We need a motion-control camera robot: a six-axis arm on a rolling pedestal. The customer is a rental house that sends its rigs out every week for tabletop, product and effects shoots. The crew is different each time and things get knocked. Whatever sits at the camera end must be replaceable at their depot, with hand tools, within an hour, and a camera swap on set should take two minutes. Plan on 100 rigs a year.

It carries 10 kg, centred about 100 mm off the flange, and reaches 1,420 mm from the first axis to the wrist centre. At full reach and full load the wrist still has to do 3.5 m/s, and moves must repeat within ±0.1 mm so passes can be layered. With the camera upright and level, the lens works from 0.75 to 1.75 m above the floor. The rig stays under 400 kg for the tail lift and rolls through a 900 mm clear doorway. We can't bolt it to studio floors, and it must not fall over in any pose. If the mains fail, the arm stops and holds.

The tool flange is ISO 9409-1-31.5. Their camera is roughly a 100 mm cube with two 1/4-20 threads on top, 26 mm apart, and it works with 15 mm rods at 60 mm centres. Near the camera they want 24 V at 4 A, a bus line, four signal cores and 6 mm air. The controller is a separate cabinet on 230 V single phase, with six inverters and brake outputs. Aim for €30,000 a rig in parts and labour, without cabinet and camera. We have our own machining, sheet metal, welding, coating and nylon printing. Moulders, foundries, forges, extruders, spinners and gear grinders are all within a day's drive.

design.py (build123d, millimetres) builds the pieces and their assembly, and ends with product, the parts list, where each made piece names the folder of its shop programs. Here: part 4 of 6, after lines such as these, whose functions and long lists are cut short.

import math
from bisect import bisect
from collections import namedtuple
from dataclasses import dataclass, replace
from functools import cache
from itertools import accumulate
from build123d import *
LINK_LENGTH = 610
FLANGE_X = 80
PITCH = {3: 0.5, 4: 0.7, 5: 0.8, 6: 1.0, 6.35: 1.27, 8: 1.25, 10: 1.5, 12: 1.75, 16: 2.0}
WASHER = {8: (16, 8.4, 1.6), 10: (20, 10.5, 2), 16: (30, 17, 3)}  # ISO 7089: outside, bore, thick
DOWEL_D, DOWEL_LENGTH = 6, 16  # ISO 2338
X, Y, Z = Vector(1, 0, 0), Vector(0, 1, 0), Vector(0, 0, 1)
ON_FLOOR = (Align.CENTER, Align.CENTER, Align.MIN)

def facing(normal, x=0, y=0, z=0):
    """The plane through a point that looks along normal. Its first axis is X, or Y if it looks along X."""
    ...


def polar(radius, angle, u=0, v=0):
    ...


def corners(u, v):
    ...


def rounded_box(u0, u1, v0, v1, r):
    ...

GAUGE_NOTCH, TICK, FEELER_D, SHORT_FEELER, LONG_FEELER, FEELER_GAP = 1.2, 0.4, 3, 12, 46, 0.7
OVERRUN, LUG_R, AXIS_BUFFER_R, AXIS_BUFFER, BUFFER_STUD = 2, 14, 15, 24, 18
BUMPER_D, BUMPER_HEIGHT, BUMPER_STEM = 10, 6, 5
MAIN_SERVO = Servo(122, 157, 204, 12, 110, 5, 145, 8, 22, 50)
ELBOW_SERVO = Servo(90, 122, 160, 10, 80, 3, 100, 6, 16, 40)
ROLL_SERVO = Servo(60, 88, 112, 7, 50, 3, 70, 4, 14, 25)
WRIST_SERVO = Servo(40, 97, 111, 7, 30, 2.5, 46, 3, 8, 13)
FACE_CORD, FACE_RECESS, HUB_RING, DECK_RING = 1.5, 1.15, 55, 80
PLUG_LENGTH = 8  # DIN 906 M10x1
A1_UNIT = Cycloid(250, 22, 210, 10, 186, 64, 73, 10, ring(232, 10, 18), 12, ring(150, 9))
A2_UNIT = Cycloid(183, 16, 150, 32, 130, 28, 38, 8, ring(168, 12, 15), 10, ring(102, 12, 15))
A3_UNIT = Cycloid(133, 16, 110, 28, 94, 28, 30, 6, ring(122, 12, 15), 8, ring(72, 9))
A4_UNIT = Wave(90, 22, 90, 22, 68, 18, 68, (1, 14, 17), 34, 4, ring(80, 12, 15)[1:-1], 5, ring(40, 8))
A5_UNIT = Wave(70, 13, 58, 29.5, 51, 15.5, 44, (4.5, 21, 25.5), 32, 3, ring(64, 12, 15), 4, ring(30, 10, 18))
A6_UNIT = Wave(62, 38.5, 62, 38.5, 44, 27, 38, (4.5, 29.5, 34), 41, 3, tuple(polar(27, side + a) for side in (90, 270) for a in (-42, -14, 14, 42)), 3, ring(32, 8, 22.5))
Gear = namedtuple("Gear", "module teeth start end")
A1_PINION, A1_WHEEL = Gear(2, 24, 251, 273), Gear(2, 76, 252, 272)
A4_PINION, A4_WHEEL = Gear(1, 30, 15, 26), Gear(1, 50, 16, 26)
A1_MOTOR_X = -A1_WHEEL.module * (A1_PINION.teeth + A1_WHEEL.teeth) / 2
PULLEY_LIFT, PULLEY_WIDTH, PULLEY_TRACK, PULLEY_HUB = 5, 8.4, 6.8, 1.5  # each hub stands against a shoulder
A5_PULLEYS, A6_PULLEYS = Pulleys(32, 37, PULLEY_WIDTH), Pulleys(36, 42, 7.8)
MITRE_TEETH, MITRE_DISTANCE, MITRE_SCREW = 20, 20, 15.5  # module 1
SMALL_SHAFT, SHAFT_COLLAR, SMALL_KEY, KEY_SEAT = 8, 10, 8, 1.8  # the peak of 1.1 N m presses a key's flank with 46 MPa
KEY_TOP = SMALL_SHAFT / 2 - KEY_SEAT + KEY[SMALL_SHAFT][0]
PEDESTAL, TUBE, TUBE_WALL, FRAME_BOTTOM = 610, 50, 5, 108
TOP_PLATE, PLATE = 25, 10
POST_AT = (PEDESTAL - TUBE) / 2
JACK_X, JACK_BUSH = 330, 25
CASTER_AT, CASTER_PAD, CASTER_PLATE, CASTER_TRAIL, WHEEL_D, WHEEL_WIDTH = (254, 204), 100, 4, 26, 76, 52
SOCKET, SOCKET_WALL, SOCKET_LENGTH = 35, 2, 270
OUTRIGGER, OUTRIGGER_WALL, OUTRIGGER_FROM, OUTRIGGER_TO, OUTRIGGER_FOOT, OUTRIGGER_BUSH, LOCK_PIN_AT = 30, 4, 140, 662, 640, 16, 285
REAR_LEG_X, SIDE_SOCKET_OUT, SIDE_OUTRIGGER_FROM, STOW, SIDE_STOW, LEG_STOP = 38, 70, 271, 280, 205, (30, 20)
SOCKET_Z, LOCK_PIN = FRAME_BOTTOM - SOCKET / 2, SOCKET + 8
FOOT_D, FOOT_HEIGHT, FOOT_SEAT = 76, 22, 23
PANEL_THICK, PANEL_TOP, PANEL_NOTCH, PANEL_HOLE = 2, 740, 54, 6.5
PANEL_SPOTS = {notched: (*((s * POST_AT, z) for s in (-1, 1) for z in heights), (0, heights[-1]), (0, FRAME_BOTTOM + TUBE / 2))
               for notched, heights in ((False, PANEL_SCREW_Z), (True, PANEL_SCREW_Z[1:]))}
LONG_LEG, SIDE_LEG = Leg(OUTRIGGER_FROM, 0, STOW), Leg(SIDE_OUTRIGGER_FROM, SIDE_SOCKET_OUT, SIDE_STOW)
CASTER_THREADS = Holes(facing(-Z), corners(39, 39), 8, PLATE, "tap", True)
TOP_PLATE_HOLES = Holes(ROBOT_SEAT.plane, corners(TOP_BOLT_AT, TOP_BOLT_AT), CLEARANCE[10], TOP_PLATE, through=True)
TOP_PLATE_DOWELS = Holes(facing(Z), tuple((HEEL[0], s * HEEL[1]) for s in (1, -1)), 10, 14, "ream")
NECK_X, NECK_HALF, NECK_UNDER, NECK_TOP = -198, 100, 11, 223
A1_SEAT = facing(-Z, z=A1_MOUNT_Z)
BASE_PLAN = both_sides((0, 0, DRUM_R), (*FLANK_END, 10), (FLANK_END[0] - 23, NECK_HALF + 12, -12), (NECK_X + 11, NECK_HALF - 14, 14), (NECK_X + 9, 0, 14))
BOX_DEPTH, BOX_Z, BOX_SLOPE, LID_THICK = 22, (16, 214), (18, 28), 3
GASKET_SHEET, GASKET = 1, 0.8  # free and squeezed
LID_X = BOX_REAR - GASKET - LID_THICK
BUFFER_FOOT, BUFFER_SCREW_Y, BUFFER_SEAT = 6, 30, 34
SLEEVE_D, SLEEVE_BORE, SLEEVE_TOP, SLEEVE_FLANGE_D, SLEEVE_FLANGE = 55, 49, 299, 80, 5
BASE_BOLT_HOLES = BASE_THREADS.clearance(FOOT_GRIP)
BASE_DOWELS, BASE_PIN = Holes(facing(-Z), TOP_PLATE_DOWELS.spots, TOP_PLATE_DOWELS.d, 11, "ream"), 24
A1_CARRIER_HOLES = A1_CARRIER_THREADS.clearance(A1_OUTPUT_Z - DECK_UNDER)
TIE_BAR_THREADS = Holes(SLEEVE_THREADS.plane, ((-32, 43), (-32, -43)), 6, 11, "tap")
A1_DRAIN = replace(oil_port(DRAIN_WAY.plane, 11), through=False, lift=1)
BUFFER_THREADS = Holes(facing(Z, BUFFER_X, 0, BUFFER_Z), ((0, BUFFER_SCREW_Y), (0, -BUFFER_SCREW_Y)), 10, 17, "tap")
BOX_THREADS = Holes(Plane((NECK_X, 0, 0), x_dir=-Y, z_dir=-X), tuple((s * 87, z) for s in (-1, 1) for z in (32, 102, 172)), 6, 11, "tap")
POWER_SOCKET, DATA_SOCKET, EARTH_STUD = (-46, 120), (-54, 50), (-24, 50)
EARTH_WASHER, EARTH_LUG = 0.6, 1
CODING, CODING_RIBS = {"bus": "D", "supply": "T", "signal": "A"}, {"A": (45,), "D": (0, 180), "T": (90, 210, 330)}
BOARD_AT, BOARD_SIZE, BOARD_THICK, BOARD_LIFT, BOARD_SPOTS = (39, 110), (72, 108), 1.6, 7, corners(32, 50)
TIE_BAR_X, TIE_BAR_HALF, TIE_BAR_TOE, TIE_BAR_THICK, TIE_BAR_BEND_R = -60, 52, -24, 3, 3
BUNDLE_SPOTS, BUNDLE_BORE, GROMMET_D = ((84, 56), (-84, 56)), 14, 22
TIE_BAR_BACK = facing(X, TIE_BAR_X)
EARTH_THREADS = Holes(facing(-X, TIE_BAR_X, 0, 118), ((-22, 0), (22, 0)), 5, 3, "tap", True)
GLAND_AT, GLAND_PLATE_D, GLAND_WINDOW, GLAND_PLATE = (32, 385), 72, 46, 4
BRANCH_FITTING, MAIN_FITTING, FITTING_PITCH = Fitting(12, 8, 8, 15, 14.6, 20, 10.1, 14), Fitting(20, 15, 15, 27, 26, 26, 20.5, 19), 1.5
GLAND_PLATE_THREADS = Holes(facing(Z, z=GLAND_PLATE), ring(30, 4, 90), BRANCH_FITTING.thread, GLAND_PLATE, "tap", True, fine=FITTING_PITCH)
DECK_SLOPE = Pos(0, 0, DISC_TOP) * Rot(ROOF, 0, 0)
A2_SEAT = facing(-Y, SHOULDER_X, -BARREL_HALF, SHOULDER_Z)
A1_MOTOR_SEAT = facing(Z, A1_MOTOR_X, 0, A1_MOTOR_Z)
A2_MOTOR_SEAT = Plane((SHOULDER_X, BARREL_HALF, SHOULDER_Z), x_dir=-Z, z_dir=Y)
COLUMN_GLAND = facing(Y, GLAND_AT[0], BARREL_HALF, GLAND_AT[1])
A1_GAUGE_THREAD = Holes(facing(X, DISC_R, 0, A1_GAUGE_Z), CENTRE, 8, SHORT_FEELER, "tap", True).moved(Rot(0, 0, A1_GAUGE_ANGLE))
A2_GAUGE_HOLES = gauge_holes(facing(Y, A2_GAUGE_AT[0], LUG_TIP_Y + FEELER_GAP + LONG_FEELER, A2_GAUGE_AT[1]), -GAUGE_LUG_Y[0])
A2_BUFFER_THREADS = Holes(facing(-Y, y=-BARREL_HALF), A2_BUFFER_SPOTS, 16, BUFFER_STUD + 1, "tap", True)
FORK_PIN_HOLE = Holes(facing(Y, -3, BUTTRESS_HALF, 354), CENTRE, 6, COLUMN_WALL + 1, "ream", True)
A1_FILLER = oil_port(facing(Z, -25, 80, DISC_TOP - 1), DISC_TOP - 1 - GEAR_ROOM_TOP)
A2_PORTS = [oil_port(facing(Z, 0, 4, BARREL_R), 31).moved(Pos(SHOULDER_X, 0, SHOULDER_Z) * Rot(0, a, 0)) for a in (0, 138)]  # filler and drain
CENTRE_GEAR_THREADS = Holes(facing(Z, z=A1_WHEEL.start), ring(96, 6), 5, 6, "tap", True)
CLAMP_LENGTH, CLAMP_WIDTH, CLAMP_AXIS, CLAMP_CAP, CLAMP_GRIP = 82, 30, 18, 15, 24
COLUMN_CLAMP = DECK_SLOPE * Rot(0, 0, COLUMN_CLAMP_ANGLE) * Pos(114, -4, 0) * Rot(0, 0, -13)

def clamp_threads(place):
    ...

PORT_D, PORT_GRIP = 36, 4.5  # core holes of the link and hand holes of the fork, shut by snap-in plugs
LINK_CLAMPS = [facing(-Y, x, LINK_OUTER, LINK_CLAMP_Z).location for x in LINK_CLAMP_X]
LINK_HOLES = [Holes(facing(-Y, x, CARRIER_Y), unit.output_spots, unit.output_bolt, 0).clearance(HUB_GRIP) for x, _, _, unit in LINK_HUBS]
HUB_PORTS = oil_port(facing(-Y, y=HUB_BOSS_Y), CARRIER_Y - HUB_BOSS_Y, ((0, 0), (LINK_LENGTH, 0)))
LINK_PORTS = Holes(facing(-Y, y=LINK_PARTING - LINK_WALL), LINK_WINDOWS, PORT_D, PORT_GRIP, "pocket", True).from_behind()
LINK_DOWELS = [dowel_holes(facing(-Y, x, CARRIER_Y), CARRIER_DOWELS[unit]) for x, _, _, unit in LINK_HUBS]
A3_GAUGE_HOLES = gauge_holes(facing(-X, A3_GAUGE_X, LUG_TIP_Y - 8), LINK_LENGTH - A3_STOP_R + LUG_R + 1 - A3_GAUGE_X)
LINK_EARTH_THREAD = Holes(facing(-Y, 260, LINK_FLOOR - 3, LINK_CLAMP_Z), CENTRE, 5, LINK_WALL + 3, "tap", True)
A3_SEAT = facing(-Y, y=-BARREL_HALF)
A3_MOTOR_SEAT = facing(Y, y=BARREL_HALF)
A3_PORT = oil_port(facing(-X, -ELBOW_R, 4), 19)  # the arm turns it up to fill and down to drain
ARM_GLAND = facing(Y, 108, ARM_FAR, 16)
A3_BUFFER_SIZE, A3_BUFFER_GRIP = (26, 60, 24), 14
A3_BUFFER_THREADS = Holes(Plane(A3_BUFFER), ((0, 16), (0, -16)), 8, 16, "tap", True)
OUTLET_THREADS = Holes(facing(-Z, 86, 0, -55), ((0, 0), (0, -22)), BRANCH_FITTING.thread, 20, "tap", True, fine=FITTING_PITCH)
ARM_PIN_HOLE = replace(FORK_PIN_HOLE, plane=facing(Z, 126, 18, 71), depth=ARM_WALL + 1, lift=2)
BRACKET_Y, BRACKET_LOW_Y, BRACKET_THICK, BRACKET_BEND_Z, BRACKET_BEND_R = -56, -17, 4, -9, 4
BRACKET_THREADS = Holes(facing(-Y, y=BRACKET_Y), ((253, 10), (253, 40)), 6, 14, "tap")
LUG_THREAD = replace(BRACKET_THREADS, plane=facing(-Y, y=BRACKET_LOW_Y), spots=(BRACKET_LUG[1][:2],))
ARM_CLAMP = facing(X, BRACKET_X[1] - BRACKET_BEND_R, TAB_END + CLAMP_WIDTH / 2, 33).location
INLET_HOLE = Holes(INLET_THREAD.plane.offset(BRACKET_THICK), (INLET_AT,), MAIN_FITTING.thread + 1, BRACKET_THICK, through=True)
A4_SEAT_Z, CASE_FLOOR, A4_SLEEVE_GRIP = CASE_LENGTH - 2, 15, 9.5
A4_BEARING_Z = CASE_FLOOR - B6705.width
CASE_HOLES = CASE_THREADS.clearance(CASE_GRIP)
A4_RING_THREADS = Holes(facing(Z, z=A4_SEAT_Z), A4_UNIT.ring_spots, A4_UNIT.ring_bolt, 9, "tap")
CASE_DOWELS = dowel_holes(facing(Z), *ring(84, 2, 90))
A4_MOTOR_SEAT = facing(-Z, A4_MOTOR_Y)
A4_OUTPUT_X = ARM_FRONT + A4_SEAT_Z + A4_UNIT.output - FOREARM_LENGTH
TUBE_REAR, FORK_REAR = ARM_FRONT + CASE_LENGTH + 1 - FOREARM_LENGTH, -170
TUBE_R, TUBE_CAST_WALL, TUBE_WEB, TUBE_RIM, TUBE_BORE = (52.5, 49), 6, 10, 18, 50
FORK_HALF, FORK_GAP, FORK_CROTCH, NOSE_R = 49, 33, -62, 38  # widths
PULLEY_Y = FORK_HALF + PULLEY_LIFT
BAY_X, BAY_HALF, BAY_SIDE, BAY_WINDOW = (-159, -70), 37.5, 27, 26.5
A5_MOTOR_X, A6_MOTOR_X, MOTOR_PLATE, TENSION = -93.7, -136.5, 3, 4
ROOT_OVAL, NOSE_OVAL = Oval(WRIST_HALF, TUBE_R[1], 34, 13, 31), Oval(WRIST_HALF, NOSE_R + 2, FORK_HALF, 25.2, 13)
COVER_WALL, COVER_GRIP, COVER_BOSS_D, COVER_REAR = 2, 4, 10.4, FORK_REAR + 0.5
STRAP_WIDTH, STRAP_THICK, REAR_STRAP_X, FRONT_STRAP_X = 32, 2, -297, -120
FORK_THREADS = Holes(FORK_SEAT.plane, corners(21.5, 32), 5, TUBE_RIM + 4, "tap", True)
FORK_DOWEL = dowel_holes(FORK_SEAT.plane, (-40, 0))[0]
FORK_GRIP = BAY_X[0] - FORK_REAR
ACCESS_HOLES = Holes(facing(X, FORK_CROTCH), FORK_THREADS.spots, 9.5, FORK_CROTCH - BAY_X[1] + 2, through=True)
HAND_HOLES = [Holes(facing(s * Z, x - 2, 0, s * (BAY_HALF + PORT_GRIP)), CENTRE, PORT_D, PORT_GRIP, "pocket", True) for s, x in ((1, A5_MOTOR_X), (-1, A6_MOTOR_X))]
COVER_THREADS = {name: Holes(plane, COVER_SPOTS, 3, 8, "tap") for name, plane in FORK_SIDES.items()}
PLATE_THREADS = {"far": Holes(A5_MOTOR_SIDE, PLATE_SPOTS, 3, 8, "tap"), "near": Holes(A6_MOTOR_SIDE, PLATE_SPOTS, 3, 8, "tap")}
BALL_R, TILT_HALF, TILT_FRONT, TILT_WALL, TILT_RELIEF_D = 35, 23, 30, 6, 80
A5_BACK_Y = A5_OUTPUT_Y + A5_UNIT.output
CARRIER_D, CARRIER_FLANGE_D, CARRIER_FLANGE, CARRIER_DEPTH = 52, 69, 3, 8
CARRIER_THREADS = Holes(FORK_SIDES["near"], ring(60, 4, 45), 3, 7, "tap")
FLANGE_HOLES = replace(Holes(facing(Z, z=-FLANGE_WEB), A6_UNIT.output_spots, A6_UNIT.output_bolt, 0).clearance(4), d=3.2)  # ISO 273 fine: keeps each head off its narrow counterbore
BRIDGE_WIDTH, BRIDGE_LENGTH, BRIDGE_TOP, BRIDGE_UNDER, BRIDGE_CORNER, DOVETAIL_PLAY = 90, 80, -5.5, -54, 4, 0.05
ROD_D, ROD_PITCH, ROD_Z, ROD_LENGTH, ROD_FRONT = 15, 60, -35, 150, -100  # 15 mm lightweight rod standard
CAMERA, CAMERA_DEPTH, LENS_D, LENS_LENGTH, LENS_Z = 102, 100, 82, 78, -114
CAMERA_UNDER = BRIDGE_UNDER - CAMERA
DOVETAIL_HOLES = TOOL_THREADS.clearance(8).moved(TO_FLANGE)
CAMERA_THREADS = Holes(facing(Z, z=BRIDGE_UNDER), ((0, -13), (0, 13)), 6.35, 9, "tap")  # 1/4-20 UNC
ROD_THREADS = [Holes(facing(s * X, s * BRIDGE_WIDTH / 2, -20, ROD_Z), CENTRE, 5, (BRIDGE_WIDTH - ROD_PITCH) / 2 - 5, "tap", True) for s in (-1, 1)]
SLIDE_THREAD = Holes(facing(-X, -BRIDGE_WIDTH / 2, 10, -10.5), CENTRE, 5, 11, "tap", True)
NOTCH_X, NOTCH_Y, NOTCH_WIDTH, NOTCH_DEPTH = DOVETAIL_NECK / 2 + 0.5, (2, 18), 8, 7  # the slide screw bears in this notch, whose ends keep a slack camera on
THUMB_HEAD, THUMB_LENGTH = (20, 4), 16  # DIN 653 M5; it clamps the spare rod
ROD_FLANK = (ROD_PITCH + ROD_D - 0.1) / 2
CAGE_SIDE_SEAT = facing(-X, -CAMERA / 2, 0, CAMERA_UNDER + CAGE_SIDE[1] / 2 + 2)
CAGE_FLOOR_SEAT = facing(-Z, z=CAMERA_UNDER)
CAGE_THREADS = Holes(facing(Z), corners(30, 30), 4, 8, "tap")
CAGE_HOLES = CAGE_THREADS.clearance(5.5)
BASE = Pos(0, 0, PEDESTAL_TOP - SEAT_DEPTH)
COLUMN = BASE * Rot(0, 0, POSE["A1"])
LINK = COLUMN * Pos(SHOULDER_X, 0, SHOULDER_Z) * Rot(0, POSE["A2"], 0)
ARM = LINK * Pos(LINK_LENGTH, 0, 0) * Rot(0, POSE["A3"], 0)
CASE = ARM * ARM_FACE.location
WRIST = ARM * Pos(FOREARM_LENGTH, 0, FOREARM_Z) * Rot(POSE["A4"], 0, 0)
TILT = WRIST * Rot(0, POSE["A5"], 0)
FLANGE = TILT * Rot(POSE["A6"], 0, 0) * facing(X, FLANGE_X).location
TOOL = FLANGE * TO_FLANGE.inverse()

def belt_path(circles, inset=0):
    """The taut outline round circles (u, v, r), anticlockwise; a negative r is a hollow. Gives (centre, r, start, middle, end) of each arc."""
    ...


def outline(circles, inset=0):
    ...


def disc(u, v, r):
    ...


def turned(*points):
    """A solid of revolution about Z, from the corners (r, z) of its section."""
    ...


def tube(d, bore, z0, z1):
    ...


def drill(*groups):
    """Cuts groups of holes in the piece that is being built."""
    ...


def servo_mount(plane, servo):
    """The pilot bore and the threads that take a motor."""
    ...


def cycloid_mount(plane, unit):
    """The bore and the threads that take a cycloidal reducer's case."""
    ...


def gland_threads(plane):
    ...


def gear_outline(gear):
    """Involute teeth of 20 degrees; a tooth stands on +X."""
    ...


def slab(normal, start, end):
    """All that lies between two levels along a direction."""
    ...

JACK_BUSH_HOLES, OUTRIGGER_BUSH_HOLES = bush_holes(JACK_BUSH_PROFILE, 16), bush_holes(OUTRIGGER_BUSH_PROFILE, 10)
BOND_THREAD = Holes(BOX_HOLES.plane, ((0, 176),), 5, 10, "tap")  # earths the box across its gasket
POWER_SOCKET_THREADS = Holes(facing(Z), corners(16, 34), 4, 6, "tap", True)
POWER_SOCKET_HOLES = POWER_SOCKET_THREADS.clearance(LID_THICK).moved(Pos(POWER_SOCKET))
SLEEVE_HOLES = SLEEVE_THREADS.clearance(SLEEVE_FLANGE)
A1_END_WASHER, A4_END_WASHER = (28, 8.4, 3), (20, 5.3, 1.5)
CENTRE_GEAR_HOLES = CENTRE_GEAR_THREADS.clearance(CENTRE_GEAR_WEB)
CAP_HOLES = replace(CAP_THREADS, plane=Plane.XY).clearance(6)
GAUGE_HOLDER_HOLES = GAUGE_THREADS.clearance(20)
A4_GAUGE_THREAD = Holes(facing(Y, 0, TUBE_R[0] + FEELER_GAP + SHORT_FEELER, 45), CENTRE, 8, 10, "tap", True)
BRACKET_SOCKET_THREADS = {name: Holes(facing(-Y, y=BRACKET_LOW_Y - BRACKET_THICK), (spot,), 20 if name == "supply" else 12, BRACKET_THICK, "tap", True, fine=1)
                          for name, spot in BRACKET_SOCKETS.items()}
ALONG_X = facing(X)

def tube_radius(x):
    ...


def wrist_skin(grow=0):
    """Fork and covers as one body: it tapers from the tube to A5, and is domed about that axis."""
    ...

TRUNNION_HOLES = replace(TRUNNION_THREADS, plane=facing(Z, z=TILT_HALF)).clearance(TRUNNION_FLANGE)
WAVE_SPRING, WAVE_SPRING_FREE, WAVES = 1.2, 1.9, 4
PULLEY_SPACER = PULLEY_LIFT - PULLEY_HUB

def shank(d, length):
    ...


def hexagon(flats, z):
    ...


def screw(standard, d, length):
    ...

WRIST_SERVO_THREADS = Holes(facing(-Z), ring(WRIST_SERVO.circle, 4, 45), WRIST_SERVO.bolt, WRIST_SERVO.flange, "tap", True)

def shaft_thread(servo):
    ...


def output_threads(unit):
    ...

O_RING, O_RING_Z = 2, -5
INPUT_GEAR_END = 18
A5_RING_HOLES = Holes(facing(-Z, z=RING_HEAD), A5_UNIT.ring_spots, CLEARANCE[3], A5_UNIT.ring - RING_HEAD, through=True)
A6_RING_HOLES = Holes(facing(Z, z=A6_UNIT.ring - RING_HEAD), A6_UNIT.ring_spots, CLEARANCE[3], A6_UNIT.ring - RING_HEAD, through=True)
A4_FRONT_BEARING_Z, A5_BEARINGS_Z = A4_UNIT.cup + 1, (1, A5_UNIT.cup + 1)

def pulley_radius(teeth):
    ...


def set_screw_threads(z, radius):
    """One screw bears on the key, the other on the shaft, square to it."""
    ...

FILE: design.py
def make_axis_buffer():
    with BuildPart() as buffer:
        add(turned(*shank(16, BUFFER_STUD), (AXIS_BUFFER_R - 3, 0), (AXIS_BUFFER_R, 2), (AXIS_BUFFER_R, AXIS_BUFFER - 2), (AXIS_BUFFER_R - 2, AXIS_BUFFER), (0, AXIS_BUFFER)))
        extrude(hexagon(10, AXIS_BUFFER), -8, mode=Mode.SUBTRACT)
    return buffer.part


def make_elbow_buffer():
    holes = replace(A3_BUFFER_THREADS, plane=Plane.XY).clearance(A3_BUFFER_GRIP)
    with BuildPart() as buffer:
        Box(*A3_BUFFER_SIZE, align=ON_FLOOR)
        fillet(buffer.edges().filter_by_position(Axis.Z, 1, 99), 3)
        drill(holes, holes.counterbores(15, A3_BUFFER_SIZE[2] - A3_BUFFER_GRIP))
    return buffer.part


def make_wrist_bumper():
    r, stem, grip = BUMPER_D / 2, BUMPER_STEM / 2, FORK_CROTCH - 1 - BAY_X[1]
    return turned((0, BUMPER_HEIGHT), (r - 2, BUMPER_HEIGHT), (r, BUMPER_HEIGHT - 1.5), (r, 0), (stem, 0), (stem, -grip), (stem + 0.7, -grip - 0.1), (stem - 1, -grip - 1), (0, -grip - 1))


def zeroing_gauge(feeler):
    """A spring holds the feeler back until the cap is taken off and a probe pushes it in."""
    with BuildPart() as gauge:
        add(turned(*shank(8, 6), (4.8, 0), (4.8, 10), (4, 11), (0, 11)))
        extrude(hexagon(10, 0), 4)
        add(turned((0, -feeler), (FEELER_D / 2, 2 - feeler), (FEELER_D / 2, 0), (0, 0)))
    return gauge.part


def make_oil_plug():
    with BuildPart() as plug:
        add(turned(*shank(10, PLUG_LENGTH), (0, 0)))
        extrude(hexagon(5, 0), -4, mode=Mode.SUBTRACT)
    return plug.part


def hole_plug(d, grip):
    r = d / 2
    return turned((0, 0.8), (r + 0.7, 0.8), (r + 0.7, 0), (r - 0.05, 0), (r - 0.05, -grip), (r + 0.4, -grip - 0.1), (r - 0.3, -grip - 1), (r - 1, -grip - 1), (r - 1, 0), (0, 0))


def make_base_grommet():
    r, bore, top = GROMMET_D / 2, BUNDLE_BORE / 2, TIE_BAR_THICK
    return turned((bore, -3), (r - 0.5, -3), (r + 0.8, -1), (r + 0.8, 0), (r, 0), (r, top), (r + 3, top), (r + 2, top + 3), (bore, top + 3))


def conduit_fitting(size):
    """Seals on its collar; a claw ring in its socket locks into the conduit's corrugations."""
    floor = size.length - size.socket
    with BuildPart() as fitting:
        add(turned(*shank(size.thread, size.reach), (size.body / 2, 0), (size.body / 2, size.length - 1), (size.body / 2 - 1, size.length), (0, size.length)))
        extrude(hexagon(size.flats, 1), floor - 1)
        add(turned((0, -size.reach), (size.bore / 2 + 1, -size.reach), (size.bore / 2, 2 - size.reach), (size.bore / 2, floor), (size.conduit / 2, floor),
                   (size.conduit / 2, size.length), (0, size.length)), mode=Mode.SUBTRACT)
    return fitting.part


SOCKET_BACK, HOOD_OUTLET, HOOD_TILT, HOOD_GLAND, DATA_PLUG_END = 12, (-52, -22), 32, 34, 72
HOOD_MOUTH = Plane((0, HOOD_OUTLET[1], HOOD_OUTLET[0]), x_dir=X, z_dir=(0, -math.cos(math.radians(HOOD_TILT)), -math.sin(math.radians(HOOD_TILT))))


def make_power_socket():
    with BuildPart() as socket:
        extrude(outline(rounded_box(-22, 22, -40, 40, 5)), -6)
        extrude(outline(rounded_box(-17.5, 17.5, -27.5, 27.5, 3)), SOCKET_BACK)
        drill(POWER_SOCKET_THREADS)
    return socket.part


def make_power_hood():
    with BuildPart() as hood:
        extrude(Plane.ZY * outline(((-13, -34, 7), (-13, 34, 7), (-29, 7, 33), (-52, -22, 13))), 22, both=True)
        fillet(hood.edges().group_by(Axis.X)[0] + hood.edges().group_by(Axis.X)[-1], 5)
        add([facing(X, z=-21) * tube(d, 0, -half, half) for d, half in ((28, 23.5), (16, 25.5))])  # release buttons
        add(HOOD_MOUTH * turned((0, 0), (11, 0), (11, HOOD_GLAND - 6), (8, HOOD_GLAND), (0, HOOD_GLAND)))
        extrude(HOOD_MOUTH * hexagon(24, 16), 8)
    return hood.part


def cut_coded_mouth(plane, line):
    mouth = disc(0, 0, 4.2) - [disc(*polar(4.2, angle), 0.8) for angle in CODING_RIBS[CODING[line]]]
    extrude(plane * mouth, 6, dir=-plane.z_dir, mode=Mode.SUBTRACT)


def panel_socket(d, line=None):
    """Screws into the connector plate from outside."""
    with BuildPart() as socket:
        add(turned(*shank(d, SOCKET_BACK), (d / 2, 11), (0, 11)))
        extrude(hexagon(d + 4, 0), 4)
        if line:
            cut_coded_mouth(facing(Z, z=11), line)
    return socket.part


def make_data_plug():
    return turned((0, 11), (10, 11), (10, 5), (11.5, 5), (11.5, 26), (10, 27), (10, 50), (11, 51), (11, 62), (6, DATA_PLUG_END), (0, DATA_PLUG_END))


ELBOW_HEIGHT, ELBOW_REACH = 22, 15


def angled_socket(d, body, line=None):
    """Screws into the interface bracket from the cable side; its outlet points along X."""
    with BuildPart() as socket:
        add(turned(*shank(d, 14), (body / 2, 0.5), (body / 2, ELBOW_HEIGHT + 4), (body / 2 - 3, ELBOW_HEIGHT + 7), (0, ELBOW_HEIGHT + 7)))
        extrude(hexagon(body + 5, 0), 5)
        add(facing(X, z=ELBOW_HEIGHT) * tube(10, 0, 0, ELBOW_REACH))
        if line:
            cut_coded_mouth(facing(-Z, z=-14), line)
    return socket.part


def buckle(x, z, height=5):
    return Solid.make_box(STRAP_WIDTH - 4, 24, height, Plane((x - STRAP_WIDTH / 2 + 2, -12, z + 0.5)))


def make_rear_strap():
    ends = (REAR_STRAP_X - STRAP_WIDTH / 2, REAR_STRAP_X + STRAP_WIDTH / 2)
    with BuildPart() as strap:
        add(ALONG_X * turned(*((tube_radius(x), x) for x in ends), *((tube_radius(x) + STRAP_THICK, x) for x in reversed(ends))))
        add(buckle(REAR_STRAP_X, tube_radius(ends[0])))
    return strap.part


def make_front_strap():
    top = NOSE_OVAL.high + (ROOT_OVAL.high - NOSE_OVAL.high) * FRONT_STRAP_X / FORK_REAR
    with BuildPart() as strap:
        add(wrist_skin(STRAP_THICK))
        add(slab(X, FRONT_STRAP_X - STRAP_WIDTH / 2, FRONT_STRAP_X + STRAP_WIDTH / 2), mode=Mode.INTERSECT)
        add(buckle(FRONT_STRAP_X, top, 13))
        add(wrist_skin(0.01), mode=Mode.SUBTRACT)
    return strap.part


CAMERA_HOLES = [CAMERA_THREADS, CAGE_THREADS.moved(CAGE_SIDE_SEAT.location), CAGE_THREADS.moved(CAGE_FLOOR_SEAT.location)]
LENS_MOUNT = facing(-Y, 0, -CAMERA_DEPTH / 2, LENS_Z)
LENS_MOTOR_Y, LENS_TEETH, FOCUS_TEETH, FOCUS_THROW = (-66, -90), Gear(0.8, 33, 0, 5), Gear(0.8, 112, 0, 5), 270
GEAR_PLANE = 1 - LENS_MOTOR_Y[1] - CAMERA_DEPTH / 2
LENS_GEAR_ANGLE, LENS_GEAR_CENTRES = -6, LENS_TEETH.module * (LENS_TEETH.teeth + FOCUS_TEETH.teeth) / 2
LENS_GEAR_AT = (LENS_GEAR_CENTRES * math.cos(math.radians(LENS_GEAR_ANGLE)), LENS_Z + LENS_GEAR_CENTRES * math.sin(math.radians(LENS_GEAR_ANGLE)))
LENS_GEAR_COVER = 0.8
LENS_MOTOR_SCREWS = ((0, ((58, -32), (76, -30), (59, -86), (82, -84))), (LENS_GEAR_COVER, ((80, -102), (71, -108), (76, -119))))  # in the body and in the gear cover
BAYONET = ((0, -6), (27, -6), (27, -4), (25, -4), (25, 0))


def make_camera_body():
    with BuildPart() as camera:
        with Locations((0, 0, CAMERA_UNDER)):
            Box(CAMERA, CAMERA_DEPTH, CAMERA, align=ON_FLOOR)
        fillet(camera.edges().filter_by(Axis.Y), 10)
        with Locations(*((x, -CAMERA_DEPTH / 2, BRIDGE_UNDER - 8) for x in range(-18, 19, 9))):  # cooling slots
            Box(4, 6, 8, mode=Mode.SUBTRACT)
        extrude(LENS_MOUNT * outline(rounded_box(-44, -27, 43, 53, 2)), 1.5)
        extrude(LENS_MOUNT * (outline(((-36, 31, 2), (36, 31, 2), (0, 38, 12))) - disc(0, 0, LENS_D / 2 + 2)), 8, dir=-Y)  # brow over the mount
        extrude(facing(Y, 0, CAMERA_DEPTH / 2, LENS_Z + 8) * outline(rounded_box(-40, 40, -36, 36, 6)), 34)  # battery
        add(LENS_MOUNT * turned(*BAYONET, (0, 0)), mode=Mode.SUBTRACT)
        drill(*CAMERA_HOLES)
    return camera.part


def make_lens():
    r, front, (near, far) = LENS_D / 2, LENS_LENGTH, (GEAR_PLANE - 0.05, GEAR_PLANE + FOCUS_TEETH.end + 0.05)
    return turned(*BAYONET, (33, 0), (33, 9), (r - 3, 12), (r - 3, 36), (r + 2, 36), (r + 2, near), (r - 4, near), (r - 4, far), (r - 2, far),
                  (r - 2, 62), (r, 64), (r, front), (r - 3, front), (r - 4, front - 3),
                  (31, front - 4), (30, front - 7), (24, front - 8), (19, front - 12), (19, front - 13), (21, front - 13), (21, front - 15), (0, front - 15))


def make_focus_ring():
    with BuildPart() as focus:
        extrude(gear_outline(FOCUS_TEETH), FOCUS_TEETH.end, dir=Z)
        Hole(LENS_D / 2 - 3.97)
    return focus.part


def make_lens_glass():
    with BuildPart() as glass:
        with Locations((0, 0, -35)):
            Sphere(39.5)
        split(bisect_by=Plane.XY)
        add(turned((0, -3), (21, -3), (21, -1), (19, -1), (19, 0), (0, 0)))
    return glass.part


def make_lens_motor():
    back, front = LENS_MOTOR_Y
    plane = facing(-Y, y=back)
    with BuildPart() as motor:
        extrude(plane * outline(((58, -32, 6), (60, -92, 6), (84, -92, 6), (86, -62, 6), (76, -32, 8))), back - front)
        fillet(motor.edges().group_by(Axis.Y)[0], 2)
        extrude(plane * outline(((*LENS_GEAR_AT, 13), (76, -113, 22))), back - front + LENS_GEAR_COVER)
        extrude(plane.offset(4) * outline(((ROD_PITCH / 2, ROD_Z, 12), (60, -44, 10))), 16)
        extrude(plane.offset(8) * outline(((85, -46, 4), (116, -82, 3))), 7)  # aerial
        extrude(plane * disc(*LENS_GEAR_AT, 3), back - front + 10)
        extrude(plane.offset(back - front + 9.05) * disc(*LENS_GEAR_AT, 4.5), 1)
        for lift, spots in LENS_MOTOR_SCREWS:
            add([plane.offset(back - front + lift).location * Pos(spot) * screw("ISO7380", 3, 4) for spot in spots])
        extrude(plane * disc(ROD_PITCH / 2, ROD_Z, ROD_D / 2 - 0.05), back - front, mode=Mode.SUBTRACT)
    return motor.part


def make_lens_gear():
    with BuildPart() as gear:
        extrude(gear_outline(LENS_TEETH), LENS_TEETH.end, dir=Z)
        Cylinder(9, 8, align=ON_FLOOR)
        Hole(3.02)
    return gear.part


# ================================================================ Places
QUARTERS = [Rot(0, 0, a) for a in (0, 90, 180, 270)]
LEGS = [SIDE_LEG, LONG_LEG] * 2
LEG_NAMES = ["Side outrigger-1", "Outrigger-1", "Side outrigger-2", "Outrigger-2"]
OUTRIGGERS = [Pos(x, 0, SOCKET_Z) * turn for x, turn in zip((0, REAR_LEG_X, 0, 0), QUARTERS)]
LEG_SOCKETS = [place * Pos(leg.socket_out, 0) for place, leg in zip(OUTRIGGERS, LEGS)]
LEG_STOPS = [place * facing(-X, leg.start - leg.stow, 0, (SOCKET - LEG_STOP[1]) / 2).location for place, leg in zip(OUTRIGGERS, LEGS)]
JACKS = [Pos(spot) for spot in corners(JACK_X, POST_AT)]
OUTRIGGER_FEET = [place * Pos(OUTRIGGER_FOOT, 0, -SOCKET_Z) for place in OUTRIGGERS]
CASTERS = [Pos(*spot, FRAME_BOTTOM - PLATE) for spot in corners(*CASTER_AT)]
PANELS = [turn * facing(-Y, y=-PEDESTAL / 2).location for turn in QUARTERS]
LID = BASE * facing(X, LID_X).location
BOARD = LID * Pos(*BOARD_AT, LID_THICK + BOARD_LIFT)
FLANK_FROM, FLANK_TO = Vector(belt_path(BASE_PLAN)[-1][4]), Vector(belt_path(BASE_PLAN)[0][2])
FLANK = Plane(FLANK_FROM, x_dir=FLANK_TO - FLANK_FROM, z_dir=(FLANK_TO - FLANK_FROM).cross(Z))
LEAD_Y, LEAD_BAND = DATA_SOCKET[0], 28
LEAD_BANDS = [Pos(x, LEAD_Y, z) * Rot(0, lean, 0) for x, z, lean in ((-380, 626, 12), (-463, 214, 24))]
OUTWARD, SUNK = Rot(180, 0, 0), Pos(0, 0, -FACE_RECESS / 2)
CLAMPS = [COLUMN * COLUMN_CLAMP, *(LINK * place for place in LINK_CLAMPS), ARM * ARM_CLAMP]
GLANDS = [COLUMN * COLUMN_GLAND.location, ARM * ARM_GLAND.location]
BASE_GROMMETS = [BASE * TIE_BAR_BACK.location * Pos(spot) for spot in BUNDLE_SPOTS]

MOTORS = {"A1": COLUMN * A1_MOTOR_SEAT.location, "A2": COLUMN * A2_MOTOR_SEAT.location, "A3": ARM * A3_MOTOR_SEAT.location, "A4": CASE * A4_MOTOR_SEAT.location,
          "A5": WRIST * facing(-Y, A5_MOTOR_X, FORK_HALF).location, "A6": WRIST * facing(Y, A6_MOTOR_X, -FORK_HALF).location}
SERVOS = {"A1": MAIN_SERVO, "A2": MAIN_SERVO, "A3": ELBOW_SERVO, "A4": ROLL_SERVO, "A5": WRIST_SERVO, "A6": WRIST_SERVO}
CASES = {"A1": COLUMN * A1_SEAT.location, "A2": COLUMN * A2_SEAT.location, "A3": ARM * A3_SEAT.location, "A4": CASE * Pos(0, 0, A4_SEAT_Z),
         "A5": WRIST * facing(-Y, y=A5_BACK_Y).location, "A6": TILT * facing(X, TILT_FRONT).location}
OUTPUTS = {"A1": BASE * A1_SEAT.location, "A2": LINK * A3_SEAT.location, "A3": LINK * Pos(LINK_LENGTH, 0) * A3_SEAT.location,
           "A4": WRIST * facing(X, A4_OUTPUT_X - A4_UNIT.output).location, "A5": TILT * facing(-Y, y=A5_BACK_Y).location, "A6": FLANGE * Pos(0, 0, TILT_FRONT - FLANGE_X)}
A1_MESH, A4_MESH, MITRE_MESH = (Rot(0, 0, 180 / teeth) for teeth in (A1_PINION.teeth, A4_PINION.teeth, MITRE_TEETH))
PINION = COLUMN * Pos(A1_MOTOR_X, 0) * A1_MESH
FOCUS_RING, LENS_GEAR = (TOOL * LENS_MOUNT.offset(GEAR_PLANE).location * Rot(0, 0, LENS_GEAR_ANGLE) * Pos(x, 0) for x in (0, LENS_GEAR_CENTRES))
CROSS, FAR = TILT * facing(-Y).location, WRIST * facing(Y).location
MITRES = [CROSS, TILT * ALONG_X.location * MITRE_MESH]
MOTOR_PULLEYS = [MOTORS[axis] * OUTWARD * Pos(0, 0, PULLEY_LIFT) for axis in ("A5", "A6")]
DRIVEN_PULLEYS = [side * Pos(0, 0, PULLEY_Y) for side in (FAR, CROSS)]
OUTLET_ANGLES = {"bus": 28, "signal": 45, "supply": 70, "air": 75}
INTERFACE = {name: ARM * holes.places()[0] * Rot(0, 0, OUTLET_ANGLES[name]) for name, holes in BRACKET_SOCKET_THREADS.items()}


def seats(frame, holes, above=0):
    return [frame * place for place in holes.places(above)]


OIL_PLUGS = [seat for frame, *ports in ((BASE, A1_DRAIN), (COLUMN, A1_FILLER, *A2_PORTS), (LINK, HUB_PORTS), (ARM, A3_PORT)) for port in ports for seat in seats(frame, port, -0.5)]
SHORT_GAUGES = seats(COLUMN, A1_GAUGE_THREAD) + seats(CASE, A4_GAUGE_THREAD)
LONG_GAUGES = seats(COLUMN, A2_GAUGE_HOLES[0]) + seats(LINK, A3_GAUGE_HOLES[0])
# Beside a spigot or a round dowel, a diamond pin sets only the angle: it is relieved along the line to that first register
DIAMOND_PINS = [seats(frame, holes, -holes.depth)[-1] * Rot(0, 0, math.degrees(math.atan2(*holes.spots[-1][::-1])))
                for frame, holes in ((LINK, LINK_DOWELS[0][0]), (LINK, LINK_DOWELS[1][0]), (CASE, CASE_DOWELS[0]), (WRIST, FORK_DOWEL))]
BASE_PINS = seats(BASE, TOP_PLATE_DOWELS, -TOP_PLATE_DOWELS.depth)
PORT_PLUGS = seats(LINK, LINK_PORTS) + [seat for hole in HAND_HOLES for seat in seats(WRIST, hole)]
A1_SHAFT_END, A4_SHAFT_END = (seats(MOTORS[axis], shaft_thread(SERVOS[axis]), 1)[0] for axis in ("A1", "A4"))
AXIS_BUFFERS = seats(COLUMN, A2_BUFFER_THREADS)
BRANCH_FITTINGS, INLET = seats(GLANDS[0], GLAND_PLATE_THREADS) + seats(ARM, OUTLET_THREADS), seats(ARM, INLET_HOLE)[0]
FORK_PINS = seats(COLUMN, FORK_PIN_HOLE, -50) + seats(ARM, ARM_PIN_HOLE, -50)
EARTH_POINTS = seats(BASE, EARTH_THREADS) + seats(LINK, LINK_EARTH_THREAD)
A4_BEARINGS = (CASE * Pos(0, 0, A4_BEARING_Z), CASES["A4"] * Pos(0, 0, A4_FRONT_BEARING_Z))
A5_BEARINGS = [CASES["A5"] * Pos(0, 0, z) for z in A5_BEARINGS_Z]

# Standard, thread, length and the places of the heads. Cap screws are of class 12.9; all screws of the arm and camera mount are set with medium thread locker.
# Jack screws are of class 10.9. The link's screws are tightened to 35 kN (M10) and 22 kN (M8) on hardened washers, which press the casting with 160 MPa.
SCREWS = {
    "Jack screw": ("ISO4017", 16, 220, [place * Pos(0, 0, FOOT_SEAT + 220) for place in JACKS]),
    "Outrigger screw": ("ISO4017", 10, 150, [place * Pos(0, 0, FOOT_SEAT + 150) for place in OUTRIGGER_FEET]),
    "Caster screw": ("ISO4762", 8, 12, [seat for place in CASTERS for seat in seats(place, CASTER_THREADS, CASTER_PLATE)]),
    "Top plate screw": ("ISO7380", 10, 35, seats(BASE, TOP_PLATE_HOLES)),
    "Panel screw": ("ISO7380", 5, 8, [panel * Pos(*spot, PANEL_THICK) for k, panel in enumerate(PANELS) for spot in PANEL_SPOTS[k % 2 == 1]]),
    "Base bolt": ("ISO4017", 16, 40, seats(BASE, BASE_BOLT_HOLES, 3)),
    "Buffer screw": ("ISO4762", 10, 20, seats(BASE, BUFFER_THREADS, BUFFER_FOOT)),
    "Box screw": ("ISO4762", 6, 35, seats(BASE, BOX_THREADS, NECK_X - LID_X)),
    "Socket screw": ("ISO4762", 4, 8, seats(LID, POWER_SOCKET_HOLES)),
    "Board screw": ("ISO4762", 3, 6, [BOARD * Pos(*spot, BOARD_THICK) for spot in BOARD_SPOTS]),
    "Tie bar screw": ("ISO4762", 6, 12, seats(BASE, TIE_BAR_THREADS, TIE_BAR_THICK)),
    "Earth stud": ("ISO4762", 5, 16, [LID * Pos(EARTH_STUD) * OUTWARD]),
    "Bond screw": ("ISO4762", 5, 12, seats(BASE, BOND_THREAD, GASKET + LID_THICK + EARTH_WASHER)),
    "Earth screw": ("ISO4762", 5, 10, [place * Pos(0, 0, EARTH_WASHER + EARTH_LUG) for place in EARTH_POINTS]),
    "Sleeve screw": ("ISO4762", 5, 12, seats(BASE, SLEEVE_HOLES)),
    "A1 carrier screw": ("ISO4762", 12, 35, seats(BASE, A1_CARRIER_HOLES)),
    "A1 case screw": ("ISO4762", 10, 35, seats(COLUMN, cycloid_mount(A1_SEAT, A1_UNIT)[1], A1_UNIT.flange)),
    "Centre gear screw": ("ISO4762", 5, 20, seats(COLUMN, CENTRE_GEAR_HOLES)),
    "A1 pinion screw": ("ISO4762", 8, 16, [A1_SHAFT_END * Pos(0, 0, A1_END_WASHER[2])]),
    "A4 pinion screw": ("ISO7380", 5, 12, [A4_SHAFT_END * Pos(0, 0, A4_END_WASHER[2])]),
    "Main motor screw": ("ISO4762", 8, 25, [seat for axis in ("A1", "A2") for seat in seats(MOTORS[axis], servo_mount(Plane.XY, MAIN_SERVO)[1], MAIN_SERVO.flange)]),
    "A2 case screw": ("ISO4762", 8, 30, seats(COLUMN, cycloid_mount(A2_SEAT, A2_UNIT)[1], A2_UNIT.flange)),
    "A2 input screw": ("ISO4762", 8, 65, [CASES["A2"] * Pos(0, 0, INPUT_GEAR_END)]),
    "A2 carrier screw": ("ISO4762", 10, 35, seats(LINK, LINK_HOLES[0], WASHER[10][2])),
    "Cap screw": ("ISO4762", 4, 12, seats(COLUMN * DECK_SLOPE, CAP_HOLES)),
    "Gland screw": ("ISO7380", 4, 10, [seat for gland in GLANDS for seat in seats(gland, gland_threads(Plane.XY), GLAND_PLATE)]),
    "Clamp screw": ("ISO4762", 5, 35, [seat for clamp in CLAMPS for seat in seats(clamp, clamp_threads(Location()), CLAMP_GRIP)]),
    "A3 carrier screw": ("ISO4762", 8, 30, seats(LINK, LINK_HOLES[1], WASHER[8][2])),
    "A3 case screw": ("ISO4762", 6, 30, seats(ARM, cycloid_mount(A3_SEAT, A3_UNIT)[1], A3_UNIT.flange)),
    "Elbow buffer screw": ("ISO4762", 8, 30, seats(ARM, A3_BUFFER_THREADS, A3_BUFFER_GRIP)),
    "A3 input screw": ("ISO4762", 5, 70, [CASES["A3"] * Pos(0, 0, INPUT_GEAR_END)]),
    "A3 motor screw": ("ISO4762", 6, 20, seats(ARM, servo_mount(A3_MOTOR_SEAT, ELBOW_SERVO)[1], ELBOW_SERVO.flange)),
    "Bracket screw": ("ISO4762", 6, 16, [seat for holes in (BRACKET_THREADS, LUG_THREAD) for seat in seats(ARM, holes, BRACKET_THICK)]),
    "Gear case screw": ("ISO4762", 5, 20, seats(CASE, CASE_HOLES)),
    "A4 motor screw": ("ISO4762", 4, 14, seats(CASE, servo_mount(A4_MOTOR_SEAT, ROLL_SERVO)[1], ROLL_SERVO.flange)),
    "A4 ring screw": ("ISO4762", 4, 30, seats(CASE, A4_RING_THREADS, A4_UNIT.ring)),
    "Gauge holder screw": ("ISO4762", 4, 25, seats(CASE, GAUGE_HOLDER_HOLES)),
    "A4 output screw": ("ISO4762", 5, 20, seats(OUTPUTS["A4"], output_threads(A4_UNIT), TUBE_WEB)),
    "Fork screw": ("ISO4762", 5, 25, seats(WRIST, FORK_THREADS, FORK_GRIP)),
    "A5 ring screw": ("ISO4762", 3, 16, seats(CASES["A5"], A5_RING_HOLES)),
    "A5 output screw": ("ISO4762", 4, 12, seats(OUTPUTS["A5"], output_threads(A5_UNIT), TILT_WALL)),
    "Trunnion screw": ("ISO4762", 3, 10, seats(CROSS, TRUNNION_HOLES)),
    "Carrier screw": ("ISO10642", 3, 8, seats(WRIST, CARRIER_THREADS, CARRIER_FLANGE)),
    "Wrist motor screw": ("ISO7380", 3, 8, [seat for axis in ("A5", "A6") for seat in seats(MOTORS[axis], WRIST_SERVO_THREADS, MOTOR_PLATE)]),
    "Tension screw": ("ISO7380", 3, 10, [seat for holes in PLATE_THREADS.values() for seat in seats(WRIST, holes, MOTOR_PLATE)]),
    "Cover screw": ("ISO4762", 3, 12, [seat for holes in COVER_THREADS.values() for seat in seats(WRIST, holes, GASKET + COVER_GRIP)]),
    "Set screw": ("ISO4026", 3, 4, [place * facing(way, *(way * (tip + 4) + Z * z)).location
                                    for place, z in zip(MOTOR_PULLEYS + DRIVEN_PULLEYS + MITRES, [A5_PULLEYS.width / 2, A6_PULLEYS.width / 2] * 2 + [MITRE_SCREW] * 2)
                                    for way, tip in ((X, KEY_TOP), (Y, SMALL_SHAFT / 2))]),
    "A6 ring screw": ("ISO4762", 3, 40, seats(CASES["A6"], A6_RING_HOLES)),
    "Flange screw": ("ISO4762", 3, 10, seats(FLANGE, FLANGE_HOLES)),
    "Dovetail screw": ("ISO4762", 5, 16, seats(TOOL, DOVETAIL_HOLES)),
    "Bridge screw": ("ISO4026", 5, 10, [seats(TOOL, holes, tip + 10 - BRIDGE_WIDTH / 2)[0]
                                        for holes, tip in ((ROD_THREADS[1], ROD_FLANK), (SLIDE_THREAD, NOTCH_X))]),
    "Cage screw": ("ISO4762", 4, 12, [seat for side in (CAGE_SIDE_SEAT, CAGE_FLOOR_SEAT) for seat in seats(TOOL * side.location, CAGE_HOLES)]),
}


def screws(name):
    *size, places = SCREWS[name]
    return copies(screw(*size), places)


def copies(piece, places):
    return [place * piece for place in places]


def at(frame, *point):
    return list((frame * Pos(*point)).position)


def way(frame, direction=Z):
    return list((frame * Pos(Vector(direction).normalized())).position - frame.position)


def named(name, *numbers):
    """The names of copies: those numbered, or all of a screw."""
    return [f"{name}-{k}" for k in numbers or range(1, len(SCREWS[name][3]) + 1)]


def four(name, first=1):
    return named(name, *range(first, first + 4))


def washers(axis):
    return [name.replace("carrier screw", "washer") for name in named(f"{axis} carrier screw")]


def set_screws(hub):
    return named("Set screw", 2 * hub - 1, 2 * hub)


def rings(bearing, k=1):
    return [f"{bearing} {part}-{k}" for part in ("inner", "outer")]


# ================================================================ Pieces
BLACK, POWDER, ANODISED, PLASTIC = "#141416 paint", "#161817 paint", "#1e1f22 anodised", "#17171a plastic"
S235, S355, GEAR_STEEL, ALUMINIUM = "mild steel S235", "structural steel S355", "case-hardening steel 16MnCr5", "aluminium 6061-T6"
A356 = "aluminium A356"


def made(material, finish, *names, **more):
    return {name: {"folder": name.lower().replace(" ", "_"), "material": material, "finish": finish, **more} for name in names}


def bought(name, finish, grams, *threads, material="steel", **more):
    return {"bought": name, "finish": finish, "material": material, "grams": grams, "threads": [thread for group in threads for thread in group], **more}


def thread(d, top, bottom, male=True, pitch=None):
    return [{"male": male, "d": d, "pitch": pitch or PITCH[d], "from": [0, 0, top], "to": [0, 0, bottom]}]


# Power and torque hold at 3,000 rpm; the speed named is the highest. The brakes are ordered to slip at their motor's rated torque.
# The shafts of A1 to A4 stand in oil or grease, so these motors have a radial lip seal in the front shield
MAIN_MOTOR = "AC servo motor 230 V 2 kW 6.4 Nm 4500 rpm with 24 V brake, resolver and oil-sealed shaft"
A3_MOTOR = "AC servo motor 230 V 1 kW 3.2 Nm 5000 rpm with 24 V brake, resolver and oil-sealed shaft"
A4_MOTOR = "AC servo motor 230 V 200 W 0.64 Nm 6000 rpm with 24 V brake, resolver and oil-sealed shaft"
WRIST_MOTOR = "AC servo motor 230 V 150 W 0.48 Nm 6000 rpm with 24 V brake and resolver"
# Reducers are robot makers' versions of these catalogue sizes, with housings and bolt rings to suit the arm
# A5's unit bears a mean torque of 34 N m and peaks of 57; A6's bears 21 and 44.
# The cycloidal ones run in oil; the strain-wave units, the A4 gears and the mitre gears are packed with grease.
REDUCERS = {"A1": "hollow cycloidal reducer size 100C 36.75:1 with angular-contact main bearings and oil-sealed output", "A2": "cycloidal reducer size 60N 121:1 with angular-contact main bearings and oil-sealed output",
            "A3": "cycloidal reducer size 25N 107.66:1 with angular-contact main bearings and oil-sealed output",
            "A4": "hollow strain wave reducer size 20 50:1 with input shaft, its front bearing and crossed-roller bearing",
            "A5": "flat strain wave reducer size 20 100:1 with keyed input shaft on two bearings and crossed-roller bearing",
            "A6": "flangeless long-cup strain wave reducer size 17 50:1 with keyed input shaft on two bearings and crossed-roller bearing"}
CASTER, CAMERA_KIT, FOCUS_MOTOR = "heavy-duty swivel caster 76 mm 500 kg", "cinema camera with battery and lens", "wireless lens motor 14 V with rod clamp"
POWER_PLUG = "heavy-duty modular connector 36-pole 500 V 16 A with angled hood"

PIECES = {
    **made(S235, POWDER, "Long rail", "Cross rail", "Post", "Floor plate", "Top pad", "Caster pad", "Top plate", "Leg stop"),
    **made(S355, POWDER, "Outrigger socket", "Outrigger", "Side outrigger"),
    **made(S235, POWDER, "Jack bush", threads=JACK_BUSH_HOLES[1].threads()),
    **made(S235, POWDER, "Outrigger bush", threads=OUTRIGGER_BUSH_HOLES[1].threads()),
    **made("aluminium 5052-H32", POWDER, "Front panel", "Side panel"),
    **made("ductile iron", BLACK, "Base", "Column"),
    **made(A356, BLACK, "Connector box", "Link arm", "Arm housing", "Forearm tube", "Wrist fork"),
    **made(S235, BLACK, "Connector plate", "Gland plate", "Arm lid"),
    **made(S235, "zinc steel", "Tie bar", "Motor plate"),
    **made(S355, "zinc steel", "Interface bracket"),
    **made(GEAR_STEEL, "steel", "A1 pinion", "A1 centre gear", "A4 pinion", "A4 wheel"),
    **made("steel C45", "blackened steel", "A1 sleeve", "A4 sleeve", "Trunnion", "Cross shaft", "Tool flange", "Notch pin"),
    **made(ALUMINIUM, BLACK, "A4 gear case", "Tilt housing"),
    **made(ALUMINIUM, ANODISED, "Gauge holder", "Bearing carrier", "Camera bridge", "Cage side", "Cage floor"),
    **made(ALUMINIUM, "#55565a anodised", "Dovetail plate"),
    **made("PA12", PLASTIC, "Cable cap", "Clamp saddle", "Clamp cap"),
    **made("PA12", BLACK, "Wrist cover"),
    **made("rubber NBR", "black rubber", "Box gasket", "Cover gasket"),
    **made("FR4", "green plastic", "Resolver board"),
    **{name: {"bought": f"{standard} M{d}x{length}", "finish": "zinc steel" if name in ("Base bolt", "Bracket screw", "Earth stud", "Earth screw", "Bond screw") else "blackened steel"}
       for name, (standard, d, length, _) in SCREWS.items()},
    "Jack nut": {"bought": "ISO4032 M16", "finish": "blackened steel"},
    "Outrigger nut": {"bought": "ISO4032 M10", "finish": "blackened steel"},
    "Clamp nut": {"bought": "ISO7040 M5"},
    "Earth nut": {"bought": "ISO4032 M5"},
    "Earth washer": bought("toothed lock washer DIN 6798 A 5.3", "zinc steel", 0.3),
    "Base washer": {"bought": "ISO7089 M16"},
    "Base dowel": {"bought": f"ISO2338 {BASE_DOWELS.d}x{BASE_PIN}"},
    "Dowel": {"bought": f"ISO2338 {DOWEL_D}x{DOWEL_LENGTH}"},
    "Base diamond pin": bought(f"hardened diamond locating pin {BASE_DOWELS.d}x{BASE_PIN}", "steel", 12),
    "Diamond pin": bought(f"hardened diamond locating pin {DOWEL_D}x{DOWEL_LENGTH}", "steel", 3),
    "A2 washer": {"bought": "ISO7089 M10", "finish": "blackened steel"},  # 300 HV
    "A3 washer": {"bought": "ISO7089 M8", "finish": "blackened steel"},
    "Fork pin": bought("grooved pin 6x50", "blackened steel", 11),
    "Tie pin": bought("grooved pin 8x100", "blackened steel", 39),
    "Flange dowel": {"bought": "ISO2338 5x12"},
    "Standoff": {"bought": f"STANDOFF M3x{LID_THICK + BOARD_LIFT}"},
    **{f"Support bearing {part}": {"bought": "BEARING 6805"} for part in ("inner", "outer")},
    # Both rings of the cross and hub bearings are pressed, so these have the wider clearance C3 of ISO 5753
    **{f"Cross bearing {part}": bought("sealed ball bearing 688 C3 8x16x5", "steel", 2) for part in ("inner", "outer")},
    "Hub bearing inner": bought("ball bearing 6813 C3 65x85x10", "steel", 50),
    "Hub bearing outer": bought("ball bearing 6813 C3 65x85x10", "steel", 80),
    "Pinion bearing inner": bought("sealed ball bearing 6908 40x62x12", "steel", 45),
    "Pinion bearing outer": bought("sealed ball bearing 6908 40x62x12", "steel", 67),
    "A4 rear bearing inner": bought("sealed ball bearing 6705 25x32x4", "steel", 3),
    "A4 rear bearing outer": bought("sealed ball bearing 6705 25x32x4", "steel", 4),
    **{f"{name} {part}": bought(REDUCERS[axis], "steel", grams) for name, axis, grams in (("A4 front bearing", "A4", 3.5), ("A5 input bearing", "A5", 2)) for part in ("inner", "outer")},
    "Wave spring": bought(f"wave spring washer 31.2x36.4x0.4, {WAVES} waves, {WAVE_SPRING_FREE} high", "blackened steel", 1, material="spring steel", flexible=True),
    "A4 seal": bought("radial shaft seal 19x30x7", "black rubber", 6, material="rubber FKM"),
    "Shaft seal": bought("radial shaft seal 55x72x8", "black rubber", 25, material="rubber FKM"),
    **{f"{axis} O-ring": {"bought": f"ORING {unit.spigot_d - 1.6 * O_RING:g}x{O_RING}", "material": "rubber NBR"} for axis, unit in (("A1", A1_UNIT), ("A2", A2_UNIT), ("A3", A3_UNIT))},
    **{f"{name} O-ring": {"bought": f"ORING {bore}x{FACE_CORD}", "material": "rubber NBR"}
       for name, bore in (("Main motor", MAIN_SERVO.pilot), ("A3 motor", ELBOW_SERVO.pilot), ("Deck", DECK_RING), ("Sleeve", SLEEVE_D), ("Hub", HUB_RING))},
    "A1 end washer": bought("shaft-end washer 8.4x28x3", "steel", 13),
    "A4 end washer": bought("shaft-end washer 5.3x20x1.5", "steel", 3),
    "Jack foot": bought("swivel levelling foot 76 mm with M16 socket", "black rubber", 320, thread(16, FOOT_SEAT + 17, FOOT_SEAT, False)),
    "Outrigger foot": bought("swivel levelling foot 76 mm with M10 socket", "black rubber", 280, thread(10, FOOT_SEAT + 11, FOOT_SEAT, False)),
    "Lock pin": bought(f"ring-pull detent pin 8x{SOCKET}", "zinc steel", 24),  # its spring ball, behind the socket's far wall, is left undrawn
    "Caster plate": bought(CASTER, "blackened steel", 480),
    "Caster fork": bought(CASTER, "blackened steel", 470),
    "Caster wheel": bought(CASTER, "#2a2a2e plastic", 450),
    "Warning label": bought("self-adhesive warning label", "#d9dade plastic", 2, material="PVC"),
    "Stop buffer": bought("polyurethane stop buffer on a steel core and foot", PLASTIC, 190),
    "Axis buffer": bought("polyurethane stop buffer 30x24 on a steel stud M16", PLASTIC, 85, thread(16, 0, -BUFFER_STUD)),
    "Elbow buffer": bought("polyurethane stop block 26x60x24 on a steel core", PLASTIC, 130),
    "Wrist bumper": bought(f"push-in stem bumper {BUMPER_D}x{BUMPER_HEIGHT}", "black rubber", 1, material="rubber NBR"),
    "Short gauge": bought(f"zeroing gauge cartridge M8 with {SHORT_FEELER} mm feeler and cap", "blackened steel", 10, thread(8, 0, -6)),
    "Long gauge": bought(f"zeroing gauge cartridge M8 with {LONG_FEELER} mm feeler and cap", "blackened steel", 12, thread(8, 0, -6)),
    "Oil plug": bought("taper plug DIN 906 M10x1 with sealing coat", "blackened steel", 4, thread(10, 0, -PLUG_LENGTH, pitch=1)),
    "Access plug": bought(f"snap-in hole plug {ACCESS_HOLES.d} mm", PLASTIC, 1, material="LDPE"),
    "Port plug": bought(f"snap-in hole plug {PORT_D} mm", PLASTIC, 2, material="LDPE"),
    "Base grommet": bought("split cable grommet 22 mm for bundles of 12 to 16 mm", "black rubber", 3, material="rubber NBR"),
    **{name: bought(f"straight conduit fitting NW {width} with brass thread M{size.thread}x{FITTING_PITCH} and seal", PLASTIC, grams,
                    thread(size.thread, 0, -size.reach, pitch=FITTING_PITCH), material="brass")
       for name, size, width, grams in (("Branch fitting", BRANCH_FITTING, 7, 10), ("Main fitting", MAIN_FITTING, 17, 36))},
    "Power socket": bought(POWER_PLUG, "#8d9092 paint", 140, POWER_SOCKET_THREADS.threads(), material="zinc"),
    "Power hood": bought(POWER_PLUG, "#a4a7a8 paint", 260, material="aluminium"),
    "Data socket": bought("M17 panel socket 8-pole 60 V 3 A", "zinc steel", 35, thread(20, 0, -6, pitch=1), thread(20, 5, 11, pitch=1), material="brass"),
    "Data plug": bought("M17 plug 8-pole of the data cable", "zinc steel", 70, thread(20, 5, 11, False, 1), material="brass"),
    **{name: bought(f"M12 {CODING[line]}-coded panel socket 4-pole {rating}", "zinc steel", 15, thread(12, 0, -6, pitch=1), material="brass")
       for name, line, rating in (("Bus inlet", "bus", "60 V 4 A"), ("Supply inlet", "supply", "63 V 12 A"), ("User socket", "signal", "60 V 4 A"))},
    "Air inlet": bought("push-in bulkhead union 6 mm M12x1", "zinc steel", 15, thread(12, 0, -6, pitch=1), material="brass"),
    **{name: bought(f"M12 {CODING[line]}-coded angled panel socket 4-pole 60 V 4 A", "zinc steel", 35, thread(12, 0, -6, pitch=1), material="brass")
       for name, line in (("Bus socket", "bus"), ("Interface socket", "signal"))},
    "Supply socket": bought("M17 angled panel socket 4-pole 250 V 9 A", "zinc steel", 80, thread(20, 0, -6, pitch=1), material="brass"),
    "Air outlet": bought("push-in bulkhead elbow 6 mm M12x1", "zinc steel", 22, thread(12, 0, -6, pitch=1), material="brass"),
    "Main motor": bought(MAIN_MOTOR, "#1c1c1f paint", 7400),
    "Main rotor": bought(MAIN_MOTOR, "steel", 2400, shaft_thread(MAIN_SERVO).threads()),
    "A3 motor": bought(A3_MOTOR, "#1c1c1f paint", 3500),
    "A3 rotor": bought(A3_MOTOR, "steel", 1000, shaft_thread(ELBOW_SERVO).threads()),
    "A4 motor": bought(A4_MOTOR, "#1c1c1f paint", 1050),
    "A4 rotor": bought(A4_MOTOR, "steel", 350, shaft_thread(ROLL_SERVO).threads()),
    "Wrist motor": bought(WRIST_MOTOR, "#1c1c1f paint", 680, WRIST_SERVO_THREADS.threads()),
    "Wrist rotor": bought(WRIST_MOTOR, "steel", 170),
    "A1 reducer case": bought(REDUCERS["A1"], "blackened steel", 6800),
    "A1 reducer carrier": bought(REDUCERS["A1"], "steel", 11600, output_threads(A1_UNIT).threads()),
    "A1 reducer input": bought(REDUCERS["A1"], "steel", 1100, CENTRE_GEAR_THREADS.threads()),
    "A2 reducer case": bought(REDUCERS["A2"], BLACK, 3200),
    "A2 reducer carrier": bought(REDUCERS["A2"], "blackened steel", 5300, output_threads(A2_UNIT).threads()),
    "A2 input gear": bought(REDUCERS["A2"], "steel", 380),
    "A3 reducer case": bought(REDUCERS["A3"], BLACK, 1400),
    "A3 reducer carrier": bought(REDUCERS["A3"], "blackened steel", 2300, output_threads(A3_UNIT).threads()),
    "A3 input gear": bought(REDUCERS["A3"], "steel", 260),

    **{f"{axis} {part}": bought(REDUCERS[axis], finish, grams, *threads)
       for axis, unit, masses in (("A4", A4_UNIT, (460, 640, 180)), ("A5", A5_UNIT, (290, 270, 80)), ("A6", A6_UNIT, (490, 220, 75)))
       for part, finish, grams, threads in zip(("circular spline", "flexspline", "wave generator"), (BLACK, "blackened steel", "steel"), masses,
                                               ([], [output_threads(unit).threads()], []))},
    **{name: bought(f"{form} timing pulley 3GT {teeth} teeth, bore 8 H7 with keyway", "aluminium", grams,
                    *(holes.threads() for holes in set_screw_threads(pulleys.width / 2, pulley_radius(teeth) - 2)), material="aluminium")
       for names, pulleys, masses in ((("Motor pulley", "Driven pulley"), A5_PULLEYS, (15, 20)), (("A6 motor pulley", "A6 driven pulley"), A6_PULLEYS, (18, 24)))
       for name, form, teeth, grams in zip(names, ("double-flanged", "flangeless"), pulleys, masses)},
    "A5 belt": bought("timing belt 291-3GT-6", "black rubber", 4, material="rubber"),
    "A6 belt": bought("timing belt 390-3GT-6", "black rubber", 6, material="rubber"),
    "Mitre gear": bought(f"hardened mitre gear module 1, {MITRE_TEETH} teeth, bore 8 H7 with keyway", "steel", 16, *(holes.threads() for holes in set_screw_threads(MITRE_SCREW, 8))),
    "Shaft key": bought(f"parallel key DIN 6885 A 3x3x{SMALL_KEY}", "steel", 0.7),
    "Pulley spacer": bought(f"bearing spacer ring {SMALL_SHAFT}x{SHAFT_COLLAR}x{PULLEY_SPACER}", "steel", 0.8),
    "Rear strap": bought("hook-and-loop strap 32x400 with buckle", "black fabric", 14, material="fabric"),
    "Front strap": bought("hook-and-loop strap 32x500 with buckle", "black fabric", 17, material="fabric"),
    "Rod": bought(f"camera rod 15x{ROD_LENGTH}", ANODISED, 33, material="aluminium"),
    "Thumb screw": bought(f"knurled thumb screw DIN 653 M5x{THUMB_LENGTH}", "blackened steel", 12, thread(5, 0, -THUMB_LENGTH)),
    "Camera screw": bought("socket cap screw 1/4-20 UNC x 3/4", "steel", 7, thread(6.35, 0, -19)),
    "Camera body": bought(CAMERA_KIT, BLACK, 1150, *(holes.threads() for holes in CAMERA_HOLES), material="aluminium"),
    "Lens": bought(CAMERA_KIT, "#26262a paint", 560, material="aluminium"),
